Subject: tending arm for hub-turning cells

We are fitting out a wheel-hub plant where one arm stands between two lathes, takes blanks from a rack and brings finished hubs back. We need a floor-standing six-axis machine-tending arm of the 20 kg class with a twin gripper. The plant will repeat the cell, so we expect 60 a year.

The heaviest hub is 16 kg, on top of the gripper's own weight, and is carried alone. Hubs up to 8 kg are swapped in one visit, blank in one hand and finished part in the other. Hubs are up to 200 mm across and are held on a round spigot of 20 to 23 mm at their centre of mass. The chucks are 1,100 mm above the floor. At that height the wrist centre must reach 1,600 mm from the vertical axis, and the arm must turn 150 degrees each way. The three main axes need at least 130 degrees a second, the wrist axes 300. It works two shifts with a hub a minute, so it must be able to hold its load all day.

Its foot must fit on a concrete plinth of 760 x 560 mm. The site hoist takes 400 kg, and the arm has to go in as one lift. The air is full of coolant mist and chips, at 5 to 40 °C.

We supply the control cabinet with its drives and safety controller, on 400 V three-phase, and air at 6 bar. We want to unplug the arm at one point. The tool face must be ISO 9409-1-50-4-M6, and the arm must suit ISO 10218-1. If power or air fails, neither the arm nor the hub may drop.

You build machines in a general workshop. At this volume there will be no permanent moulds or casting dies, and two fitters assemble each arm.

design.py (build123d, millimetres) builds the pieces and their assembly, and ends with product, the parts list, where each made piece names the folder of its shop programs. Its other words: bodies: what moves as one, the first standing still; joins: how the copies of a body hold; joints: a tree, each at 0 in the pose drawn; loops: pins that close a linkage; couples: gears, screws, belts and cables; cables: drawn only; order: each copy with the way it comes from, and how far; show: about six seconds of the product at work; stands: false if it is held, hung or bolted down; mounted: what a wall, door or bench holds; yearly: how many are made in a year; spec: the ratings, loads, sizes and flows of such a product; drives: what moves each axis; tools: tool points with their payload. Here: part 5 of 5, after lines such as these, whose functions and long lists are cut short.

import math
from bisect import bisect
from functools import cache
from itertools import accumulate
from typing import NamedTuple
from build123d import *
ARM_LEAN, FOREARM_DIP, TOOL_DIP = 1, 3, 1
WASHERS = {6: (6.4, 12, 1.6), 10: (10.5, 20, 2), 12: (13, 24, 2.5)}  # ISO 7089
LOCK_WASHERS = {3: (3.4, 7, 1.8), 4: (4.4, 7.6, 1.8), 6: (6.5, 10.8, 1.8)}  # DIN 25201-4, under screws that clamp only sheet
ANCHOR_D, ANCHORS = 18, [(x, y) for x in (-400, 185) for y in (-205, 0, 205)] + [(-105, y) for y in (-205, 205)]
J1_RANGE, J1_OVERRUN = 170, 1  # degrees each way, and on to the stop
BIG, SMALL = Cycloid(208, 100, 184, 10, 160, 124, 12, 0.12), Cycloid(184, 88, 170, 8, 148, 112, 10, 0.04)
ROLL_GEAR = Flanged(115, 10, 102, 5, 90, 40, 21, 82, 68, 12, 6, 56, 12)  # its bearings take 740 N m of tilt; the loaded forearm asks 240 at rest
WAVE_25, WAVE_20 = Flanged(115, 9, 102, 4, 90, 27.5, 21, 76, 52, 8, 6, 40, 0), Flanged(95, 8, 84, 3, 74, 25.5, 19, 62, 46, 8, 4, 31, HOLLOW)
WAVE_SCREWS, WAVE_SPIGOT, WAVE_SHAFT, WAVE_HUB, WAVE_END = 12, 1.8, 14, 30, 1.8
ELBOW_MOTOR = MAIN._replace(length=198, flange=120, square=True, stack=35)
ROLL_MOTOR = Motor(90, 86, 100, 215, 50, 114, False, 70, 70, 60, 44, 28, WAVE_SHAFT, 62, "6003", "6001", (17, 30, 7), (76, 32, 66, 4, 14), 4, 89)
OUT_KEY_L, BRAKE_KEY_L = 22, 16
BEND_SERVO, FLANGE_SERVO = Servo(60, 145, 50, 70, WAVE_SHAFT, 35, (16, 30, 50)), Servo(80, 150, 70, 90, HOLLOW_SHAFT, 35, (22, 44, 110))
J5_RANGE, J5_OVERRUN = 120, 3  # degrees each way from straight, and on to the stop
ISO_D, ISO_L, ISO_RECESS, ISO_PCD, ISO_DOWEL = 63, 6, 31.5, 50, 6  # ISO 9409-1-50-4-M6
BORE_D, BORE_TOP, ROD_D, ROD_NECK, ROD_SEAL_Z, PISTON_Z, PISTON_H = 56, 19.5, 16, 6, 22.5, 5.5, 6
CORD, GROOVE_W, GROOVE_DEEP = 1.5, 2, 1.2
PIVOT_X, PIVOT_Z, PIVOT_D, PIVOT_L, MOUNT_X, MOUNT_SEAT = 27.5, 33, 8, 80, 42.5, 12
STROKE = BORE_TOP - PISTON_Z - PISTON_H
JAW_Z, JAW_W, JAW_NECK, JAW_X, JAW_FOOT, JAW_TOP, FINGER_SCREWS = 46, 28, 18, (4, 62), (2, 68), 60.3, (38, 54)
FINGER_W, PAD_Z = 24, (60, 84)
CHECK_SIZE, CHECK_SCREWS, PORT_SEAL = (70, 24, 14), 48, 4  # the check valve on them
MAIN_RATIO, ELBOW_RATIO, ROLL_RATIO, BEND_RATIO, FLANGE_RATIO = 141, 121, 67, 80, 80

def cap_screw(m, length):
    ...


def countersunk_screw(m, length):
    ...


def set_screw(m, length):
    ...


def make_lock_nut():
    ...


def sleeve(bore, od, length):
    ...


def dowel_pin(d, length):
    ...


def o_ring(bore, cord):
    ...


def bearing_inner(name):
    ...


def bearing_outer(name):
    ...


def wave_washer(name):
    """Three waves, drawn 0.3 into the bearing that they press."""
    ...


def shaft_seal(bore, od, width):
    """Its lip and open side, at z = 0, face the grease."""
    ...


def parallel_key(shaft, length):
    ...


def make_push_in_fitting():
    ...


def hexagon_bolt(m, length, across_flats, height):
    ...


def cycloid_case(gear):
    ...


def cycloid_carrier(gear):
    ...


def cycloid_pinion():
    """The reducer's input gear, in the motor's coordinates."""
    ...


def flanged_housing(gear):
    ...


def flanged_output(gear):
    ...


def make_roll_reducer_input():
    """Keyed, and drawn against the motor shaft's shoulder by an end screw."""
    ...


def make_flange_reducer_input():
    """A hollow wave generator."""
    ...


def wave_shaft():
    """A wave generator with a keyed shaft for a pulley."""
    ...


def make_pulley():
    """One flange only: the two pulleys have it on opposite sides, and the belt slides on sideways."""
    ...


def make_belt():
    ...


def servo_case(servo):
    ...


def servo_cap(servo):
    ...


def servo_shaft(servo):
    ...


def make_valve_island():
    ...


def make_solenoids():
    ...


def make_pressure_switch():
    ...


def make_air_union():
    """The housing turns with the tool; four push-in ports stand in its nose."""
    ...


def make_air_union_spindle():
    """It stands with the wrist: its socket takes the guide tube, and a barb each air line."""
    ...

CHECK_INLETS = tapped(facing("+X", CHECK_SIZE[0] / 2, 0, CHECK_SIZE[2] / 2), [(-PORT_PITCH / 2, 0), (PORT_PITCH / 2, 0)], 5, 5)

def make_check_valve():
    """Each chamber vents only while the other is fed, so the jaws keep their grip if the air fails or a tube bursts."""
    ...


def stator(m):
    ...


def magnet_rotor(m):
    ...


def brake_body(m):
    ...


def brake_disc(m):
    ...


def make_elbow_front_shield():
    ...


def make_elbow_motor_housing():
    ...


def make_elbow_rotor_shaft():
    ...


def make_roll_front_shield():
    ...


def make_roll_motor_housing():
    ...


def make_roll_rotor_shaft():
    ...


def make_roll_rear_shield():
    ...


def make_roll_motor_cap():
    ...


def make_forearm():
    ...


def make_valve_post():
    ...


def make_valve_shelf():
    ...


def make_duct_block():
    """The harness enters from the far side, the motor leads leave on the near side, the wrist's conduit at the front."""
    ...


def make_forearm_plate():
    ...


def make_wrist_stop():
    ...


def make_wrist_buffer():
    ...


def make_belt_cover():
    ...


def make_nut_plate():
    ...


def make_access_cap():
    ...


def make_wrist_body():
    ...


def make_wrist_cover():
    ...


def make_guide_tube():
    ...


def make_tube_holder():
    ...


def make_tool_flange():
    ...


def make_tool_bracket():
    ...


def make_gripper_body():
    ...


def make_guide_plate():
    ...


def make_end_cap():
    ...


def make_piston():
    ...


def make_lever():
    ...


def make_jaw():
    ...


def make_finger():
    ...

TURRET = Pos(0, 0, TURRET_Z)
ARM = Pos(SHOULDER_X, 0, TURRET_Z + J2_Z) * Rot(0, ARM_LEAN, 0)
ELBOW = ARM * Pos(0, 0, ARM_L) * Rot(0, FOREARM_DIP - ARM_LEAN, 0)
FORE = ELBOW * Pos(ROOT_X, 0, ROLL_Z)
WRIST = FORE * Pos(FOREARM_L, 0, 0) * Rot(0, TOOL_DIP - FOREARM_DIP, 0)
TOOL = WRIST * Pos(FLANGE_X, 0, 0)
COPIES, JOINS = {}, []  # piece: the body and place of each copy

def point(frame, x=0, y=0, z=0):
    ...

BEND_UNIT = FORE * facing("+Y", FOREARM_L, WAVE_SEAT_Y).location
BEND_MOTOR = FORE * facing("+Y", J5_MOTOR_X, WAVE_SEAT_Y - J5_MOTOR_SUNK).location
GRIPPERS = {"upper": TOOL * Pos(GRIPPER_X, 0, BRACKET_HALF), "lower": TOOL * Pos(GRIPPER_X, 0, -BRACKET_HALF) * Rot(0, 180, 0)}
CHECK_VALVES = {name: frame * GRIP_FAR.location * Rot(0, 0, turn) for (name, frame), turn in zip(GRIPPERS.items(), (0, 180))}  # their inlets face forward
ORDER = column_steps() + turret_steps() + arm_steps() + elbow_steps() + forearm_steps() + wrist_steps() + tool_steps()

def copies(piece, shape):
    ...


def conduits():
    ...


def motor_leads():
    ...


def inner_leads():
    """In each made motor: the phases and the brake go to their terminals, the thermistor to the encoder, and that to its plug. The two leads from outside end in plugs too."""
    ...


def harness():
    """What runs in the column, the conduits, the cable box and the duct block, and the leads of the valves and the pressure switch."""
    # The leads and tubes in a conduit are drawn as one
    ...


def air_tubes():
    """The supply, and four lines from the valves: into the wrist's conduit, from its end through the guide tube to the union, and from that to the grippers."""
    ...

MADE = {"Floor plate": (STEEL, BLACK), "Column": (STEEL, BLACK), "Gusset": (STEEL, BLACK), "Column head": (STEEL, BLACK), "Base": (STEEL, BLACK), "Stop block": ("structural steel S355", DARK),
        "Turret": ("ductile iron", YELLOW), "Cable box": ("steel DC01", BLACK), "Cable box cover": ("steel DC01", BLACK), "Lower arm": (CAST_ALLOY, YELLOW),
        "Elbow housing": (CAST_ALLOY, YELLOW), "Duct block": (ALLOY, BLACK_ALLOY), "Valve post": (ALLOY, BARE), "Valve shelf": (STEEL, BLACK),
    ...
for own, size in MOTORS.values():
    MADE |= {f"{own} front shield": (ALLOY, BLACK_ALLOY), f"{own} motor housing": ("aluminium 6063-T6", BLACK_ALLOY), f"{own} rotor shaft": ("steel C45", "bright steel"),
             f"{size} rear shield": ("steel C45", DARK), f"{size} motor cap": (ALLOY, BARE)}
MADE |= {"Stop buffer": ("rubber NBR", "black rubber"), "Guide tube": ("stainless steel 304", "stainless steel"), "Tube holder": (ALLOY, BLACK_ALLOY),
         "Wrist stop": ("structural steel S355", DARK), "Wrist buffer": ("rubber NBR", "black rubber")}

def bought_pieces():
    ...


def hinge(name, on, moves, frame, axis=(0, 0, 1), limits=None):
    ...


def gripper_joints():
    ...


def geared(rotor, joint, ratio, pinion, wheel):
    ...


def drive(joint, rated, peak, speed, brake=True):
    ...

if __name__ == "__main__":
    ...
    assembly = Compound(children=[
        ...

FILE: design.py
        *copies("Elbow reducer case", cycloid_case(SMALL)),  # Elbow reducer case
        *copies("Elbow reducer carrier", cycloid_carrier(SMALL)),  # Elbow reducer carrier
        *copies("Roll motor housing", make_roll_motor_housing()),  # Roll motor housing
        *copies("Roll stator", stator(ROLL_MOTOR)),  # Roll stator
        *copies("Roll rotor shaft", make_roll_rotor_shaft()),  # Roll rotor shaft
        *copies("Roll magnet rotor", magnet_rotor(ROLL_MOTOR)),  # Roll magnet rotor
        *copies("Roll front shield", make_roll_front_shield()),  # Roll front shield
        *copies("Roll rear shield", make_roll_rear_shield()),  # Roll rear shield
        *copies("Roll shaft seal", shaft_seal(*ROLL_MOTOR.seal)),  # Roll shaft seal
        *copies("Bearing 6001 inner", bearing_inner("6001")),  # Bearing 6001 inner
        *copies("Bearing 6001 outer", bearing_outer("6001")),  # Bearing 6001 outer
        *copies("Key 5x22", parallel_key(WAVE_SHAFT, OUT_KEY_L)),  # Key 5x22
        *copies("Key 5x16", parallel_key(WAVE_SHAFT, BRAKE_KEY_L)),  # Key 5x16
        *copies("Roll wave washer", wave_washer(ROLL_MOTOR.front)),  # Roll wave washer
        *copies("Roll brake body", brake_body(ROLL_MOTOR)),  # Roll brake body
        *copies("Roll brake disc", brake_disc(ROLL_MOTOR)),  # Roll brake disc
        *copies("Roll motor cap", make_roll_motor_cap()),  # Roll motor cap
        *copies("Roll reducer housing", flanged_housing(ROLL_GEAR)),  # Roll reducer housing
        *copies("Roll reducer output", flanged_output(ROLL_GEAR)),  # Roll reducer output
        *copies("Roll reducer input", make_roll_reducer_input()),  # Roll reducer input
        *copies("Washer M10", sleeve(*WASHERS[10])),  # Washer M10
        *copies("Elbow motor housing", make_elbow_motor_housing()),  # Elbow motor housing
        *copies("Elbow stator", stator(ELBOW_MOTOR)),  # Elbow stator
        *copies("Elbow rotor shaft", make_elbow_rotor_shaft()),  # Elbow rotor shaft
        *copies("Elbow magnet rotor", magnet_rotor(ELBOW_MOTOR)),  # Elbow magnet rotor
        *copies("Elbow front shield", make_elbow_front_shield()),  # Elbow front shield
        *copies("Elbow brake body", brake_body(ELBOW_MOTOR)),  # Elbow brake body
        *copies("Elbow brake disc", brake_disc(ELBOW_MOTOR)),  # Elbow brake disc
        *copies("Elbow reducer pinion", cycloid_pinion()),  # Elbow reducer pinion
        *copies("Duct block", make_duct_block()),  # Duct block
        *copies("Valve post", make_valve_post()),  # Valve post
        *copies("Valve shelf", make_valve_shelf()),  # Valve shelf
        *copies("Pressure switch", make_pressure_switch()),  # Pressure switch
        *copies("Valve island", make_valve_island()),  # Valve island
        *copies("Valve solenoids", make_solenoids()),  # Valve solenoids
        *copies("Push-in fitting", make_push_in_fitting()),  # Push-in fitting
        *copies("Bend reducer housing", flanged_housing(WAVE_25)),  # Bend reducer housing
        *copies("Bend reducer output", flanged_output(WAVE_25)),  # Bend reducer output
        *copies("Bend reducer input", wave_shaft()),  # Bend reducer input
        *copies("Bend servo case", servo_case(BEND_SERVO)),  # Bend servo case
        *copies("Bend servo cap", servo_cap(BEND_SERVO)),  # Bend servo cap
        *copies("Bend servo shaft", servo_shaft(BEND_SERVO)),  # Bend servo shaft
        *copies("Forearm plate", make_forearm_plate()),  # Forearm plate
        *copies("Nut plate", make_nut_plate()),  # Nut plate
        *copies("Wrist stop", make_wrist_stop()),  # Wrist stop
        *copies("Wrist buffer", make_wrist_buffer()),  # Wrist buffer
        *copies("Pulley", make_pulley()),  # Pulley
        *copies("Belt", make_belt()),  # Belt
        *copies("Forearm", make_forearm()),  # Forearm
        *copies("Washer M6", sleeve(*WASHERS[6])),  # Washer M6
        *copies("Access cap", make_access_cap()),  # Access cap
        *copies("Belt cover", make_belt_cover()),  # Belt cover
        *copies("Flange servo case", servo_case(FLANGE_SERVO)),  # Flange servo case
        *copies("Flange servo cap", servo_cap(FLANGE_SERVO)),  # Flange servo cap
        *copies("Flange servo shaft", servo_shaft(FLANGE_SERVO)),  # Flange servo shaft
        *copies("Wrist body", make_wrist_body()),  # Wrist body
        *copies("Flange reducer housing", flanged_housing(WAVE_20)),  # Flange reducer housing
        *copies("Flange reducer output", flanged_output(WAVE_20)),  # Flange reducer output
        *copies("Flange reducer input", make_flange_reducer_input()),  # Flange reducer input
        *copies("Wrist cover", make_wrist_cover()),  # Wrist cover
        *copies("Tool flange", make_tool_flange()),  # Tool flange
        *copies("Dowel 6x14", dowel_pin(ISO_DOWEL, 14)),  # Dowel 6x14
        *copies("Tool bracket", make_tool_bracket()),  # Tool bracket
        *copies("Air union", make_air_union()),  # Air union
        *copies("Air union spindle", make_air_union_spindle()),  # Air union spindle
        *copies("Guide tube", make_guide_tube()),  # Guide tube
        *copies("Tube holder", make_tube_holder()),  # Tube holder
        *copies("Gripper body", make_gripper_body()),  # Gripper body
        *copies("Piston", make_piston()),  # Piston
        *copies("Rod seal", o_ring(ROD_D, CORD)),  # Rod seal
        *copies("Piston seal", o_ring(BORE_D - 3, CORD)),  # Piston seal
        *copies("Lever", make_lever()),  # Lever
        *copies("Pivot bolt", hexagon_bolt(PIVOT_D, PIVOT_L, 13, 5.3)),  # Pivot bolt
        *copies("Oil plug", hexagon_bolt(5, 8, 8, 3.5)),  # Oil plug
        *copies("Check valve", make_check_valve()),  # Check valve
        *copies("Port seal", o_ring(PORT_SEAL, CORD)),  # Port seal
        *copies("Nut M8", make_lock_nut()),  # Nut M8
        *copies("End cap", make_end_cap()),  # End cap
        *copies("Jaw", make_jaw()),  # Jaw
        *copies("Guide plate", make_guide_plate()),  # Guide plate
        *copies("Finger", make_finger()),  # Finger
        *copies("Lock washer M3", sleeve(*LOCK_WASHERS[3])),  # Lock washer M3
        *copies("Lock washer M4", sleeve(*LOCK_WASHERS[4])),  # Lock washer M4
        *copies("Lock washer M6", sleeve(*LOCK_WASHERS[6])),  # Lock washer M6
        *copies("Cap screw M3x8", cap_screw(3, 8)),  # Cap screw M3x8
        *copies("Cap screw M3x16", cap_screw(3, 16)),  # Cap screw M3x16
        *copies("Cap screw M3x20", cap_screw(3, 20)),  # Cap screw M3x20
        *copies("Cap screw M4x10", cap_screw(4, 10)),  # Cap screw M4x10
        *copies("Cap screw M4x12", cap_screw(4, 12)),  # Cap screw M4x12
        *copies("Cap screw M4x16", cap_screw(4, 16)),  # Cap screw M4x16
        *copies("Cap screw M4x20", cap_screw(4, 20)),  # Cap screw M4x20
        *copies("Cap screw M4x35", cap_screw(4, 35)),  # Cap screw M4x35
        *copies("Cap screw M5x12", cap_screw(5, 12)),  # Cap screw M5x12
        *copies("Cap screw M5x16", cap_screw(5, 16)),  # Cap screw M5x16
        *copies("Cap screw M5x20", cap_screw(5, 20)),  # Cap screw M5x20
        *copies("Cap screw M5x25", cap_screw(5, 25)),  # Cap screw M5x25
        *copies("Cap screw M5x45", cap_screw(5, 45)),  # Cap screw M5x45
        *copies("Cap screw M5x50", cap_screw(5, 50)),  # Cap screw M5x50
        *copies("Cap screw M6x12", cap_screw(6, 12)),  # Cap screw M6x12
        *copies("Cap screw M6x16", cap_screw(6, 16)),  # Cap screw M6x16
        *copies("Cap screw M6x20", cap_screw(6, 20)),  # Cap screw M6x20
        *copies("Cap screw M6x25", cap_screw(6, 25)),  # Cap screw M6x25
        *copies("Cap screw M6x30", cap_screw(6, 30)),  # Cap screw M6x30
        *copies("Cap screw M8x16", cap_screw(8, 16)),  # Cap screw M8x16
        *copies("Cap screw M8x20", cap_screw(8, 20)),  # Cap screw M8x20
        *copies("Cap screw M8x40", cap_screw(8, 40)),  # Cap screw M8x40
        *copies("Cap screw M10x35", cap_screw(10, 35)),  # Cap screw M10x35
        *copies("Cap screw M10x45", cap_screw(10, 45)),  # Cap screw M10x45
        *copies("Cap screw M10x50", cap_screw(10, 50)),  # Cap screw M10x50
        *copies("Cap screw M12x30", cap_screw(12, 30)),  # Cap screw M12x30
        *copies("Cap screw M12x40", cap_screw(12, 40)),  # Cap screw M12x40
        *copies("Cap screw M12x45", cap_screw(12, 45)),  # Cap screw M12x45
        *copies("Cap screw M16x35", cap_screw(16, 35)),  # Cap screw M16x35
        *copies("Countersunk screw M3x10", countersunk_screw(3, 10)),  # Countersunk screw M3x10
        *copies("Countersunk screw M4x16", countersunk_screw(4, 16)),  # Countersunk screw M4x16
        *copies("Countersunk screw M4x20", countersunk_screw(4, 20)),  # Countersunk screw M4x20
        *copies("Countersunk screw M6x20", countersunk_screw(6, 20)),  # Countersunk screw M6x20
        *copies("Set screw M3x3", set_screw(3, 3)),  # Set screw M3x3
        *copies("Set screw M4x8", set_screw(4, 8)),  # Set screw M4x8
        *copies("Set screw M4x16", set_screw(4, 16)),  # Set screw M4x16
        *copies("Set screw M5x6", set_screw(5, 6)),  # Set screw M5x6
        *copies("Set screw M5x8", set_screw(5, 8)),  # Set screw M5x8
    ])

GRIPPER_JOINTS, GRIPPER_LOOPS = gripper_joints()
LINKS = ["base", *sorted({link for listed in COPIES.values() for link, _ in listed} - {"base"})]

product = {
    "name": "Six-axis machine-tending arm with twin gripper",
    "yearly": 60,
    "pieces": {piece: {"folder": piece.lower().replace(" ", "_"), "material": material, "finish": finish} for piece, (material, finish) in MADE.items()} | bought_pieces(),
    "bodies": {body: [f"{piece}-{k + 1}" for piece, listed in COPIES.items() for k, (link, _) in enumerate(listed) if link == body] for body in LINKS},
    "joins": JOINS,  # the screws that don't turn have thread locker too, and lids and caps a sealant; these aren't listed
    # J1 and J5 have hard stops beyond their ranges. The cabinet's two-channel safety controller limits J2 and J3, as ISO 10218-1 allows.
    "joints": [hinge("J1", "base", "turret", TURRET, limits=[-J1_RANGE, J1_RANGE]),
               hinge("J2", "turret", "lower arm", ARM, (0, 1, 0), [-80 - ARM_LEAN, 140 - ARM_LEAN]),
               hinge("J3", "lower arm", "elbow", ELBOW, (0, 1, 0), [-160 + ARM_LEAN - FOREARM_DIP, 70 + ARM_LEAN - FOREARM_DIP]),
               hinge("J4", "elbow", "forearm", FORE, (1, 0, 0), [-180, 180]),
               hinge("J5", "forearm", "wrist", WRIST, (0, 1, 0), [-J5_RANGE + FOREARM_DIP - TOOL_DIP, J5_RANGE + FOREARM_DIP - TOOL_DIP]),
               hinge("J6", "wrist", "tool", TOOL, (1, 0, 0), [-360, 360]),
               hinge("J1 rotor", "turret", "J1 rotor", TURRET), hinge("J2 rotor", "turret", "J2 rotor", ARM, (0, 1, 0)), hinge("J3 rotor", "elbow", "J3 rotor", ELBOW, (0, 1, 0)),
               hinge("J4 rotor", "elbow", "J4 rotor", FORE, (1, 0, 0)), hinge("J5 input", "forearm", "J5 input", BEND_UNIT), hinge("J5 rotor", "forearm", "J5 rotor", BEND_MOTOR),
               hinge("J6 rotor", "wrist", "J6 rotor", TOOL, (1, 0, 0)), *GRIPPER_JOINTS],
    "loops": GRIPPER_LOOPS,

    "couples": [geared("J1 rotor", "J1", -MAIN_RATIO, "Main reducer pinion-1", "Main reducer carrier-1"), geared("J2 rotor", "J2", MAIN_RATIO, "Main reducer pinion-2", "Main reducer carrier-2"),
                geared("J3 rotor", "J3", -ELBOW_RATIO, "Elbow reducer pinion-1", "Elbow reducer carrier-1"), geared("J4 rotor", "J4", -ROLL_RATIO, "Roll reducer input-1", "Roll reducer output-1"),
                geared("J5 input", "J5", -BEND_RATIO, "Bend reducer input-1", "Bend reducer output-1"), geared("J6 rotor", "J6", -FLANGE_RATIO, "Flange reducer input-1", "Flange reducer output-1"),
                {"follows": "J5 rotor", "drive": "J5 input", "between": ["Pulley-1", "Pulley-2"], "belt": "Belt-1"}],
    # Motor torque x ratio x 0.8 (strain wave 0.7), and no more than the reducer's rating; the pistons at 6 bar, pulling.
    "drives": [drive("J1", 1120, 2800, 150), drive("J2", 1120, 2800, 130), drive("J3", 480, 1400, 150), drive("J4", 122, 244, 300), drive("J5", 63, 137, 300), drive("J6", 44, 96, 360),
               drive("upper grip", 1220, 1350, 40, False), drive("lower grip", 1220, 1350, 40, False)],
    # The work in one gripper, between its pads, on top of the tool's own weight. A jaw presses with 560 N after friction; the toothed prisms hold 400 N at a friction of 0.25.
    "tools": [{"on": "Gripper body-1", "at": point(GRIPPERS["upper"], z=JAW_TOP + sum(PAD_Z) / 2), "payload_kg": 16}],
    # Supply, from the cabinet through the socket on the column and the large conduit to the cable box:
    #   servo drives 1 to 6, 400 V three-phase: J1 and J2 7 A (20 peak), J3 3.5 A (10), J4 1.8 A (5), J5 and J6 1 A (3); cores of 1 mm2 to J1 and J2, 0.75 to J3 and J4, 0.5 to J5 and J6.
    #   24 V, 6 A: the six brakes (1 A each, J4 to J6 0.5 A) on a pair in each power lead, switched by its drive; solenoids and pressure switch (0.3 A) on the I/O board.
    #   5 V, 1 A: encoders and thermistors, each on its drive's feedback input by the second lead.
    #   Earth: a core in each power lead, to a screw of its own in each terminal box, in the cable box, on the forearm and on the wrist; the socket's housing earths the column.
    #   Air at 6 bar: by the harness to the valve island and its pressure switch; one valve to each gripper, the third is spare.
    # The cabinet holds the fuses; each drive limits its motor's current and trips on its thermistor.
    # J1 and J2 are fed from the cable box, J3 and J4 from the duct block, J5, J6 and the grippers by the conduit over the forearm.
    # The two-channel stop circuit in the cabinet lets the drives halt the arm, drops the brakes and then takes torque off (stop category 1).
    # At a power cut a 33 V suppressor across each brake's coil ends its current in about 35 ms. Bistable valves and the grippers' check valves keep the jaws shut.
    "cables": conduits() + harness() + motor_leads() + inner_leads() + air_tubes(),
    "order": ORDER,
    "show": [{"move": {"J1": -35, "J2": 38, "J3": 5, "J5": 45, "J6": 90, "lower grip": STROKE}, "seconds": 1.5}, {"move": {"lower grip": 0}, "seconds": 0.4},
             {"move": {"J1": 20, "J2": -10, "J3": 0, "J4": 60, "J5": -30, "J6": 0}, "seconds": 1.3},
             {"move": {"J1": 70, "J2": 30, "J3": 12, "J4": 0, "J5": -42, "upper grip": STROKE}, "seconds": 1.3}, {"move": {"upper grip": 0}, "seconds": 0.3},
             {"move": {"J6": 180}, "seconds": 0.8}, {"move": {"lower grip": STROKE}, "seconds": 0.3},
             {"move": {"J1": 0, "J2": 0, "J3": 0, "J5": 0, "J6": 0, "lower grip": 0}, "seconds": 1.4}],
    "stands": False,
    "mounted": ["Floor plate-1", *(f"Anchor-{k + 1}" for k in range(len(ANCHORS)))],
    "spec": {"grams": 360000, "volts": 400, "mates": [["Tool flange-1", "PCD 50"]],
             "flows": [{"of": "air", "bar": 6, "in": point(CHECK_VALVES["upper"] * CHECK_INLETS.places()[0], z=3), "out": point(GRIPPERS["upper"], 0, 13, BORE_TOP - 2), "bore": 2}]},
}
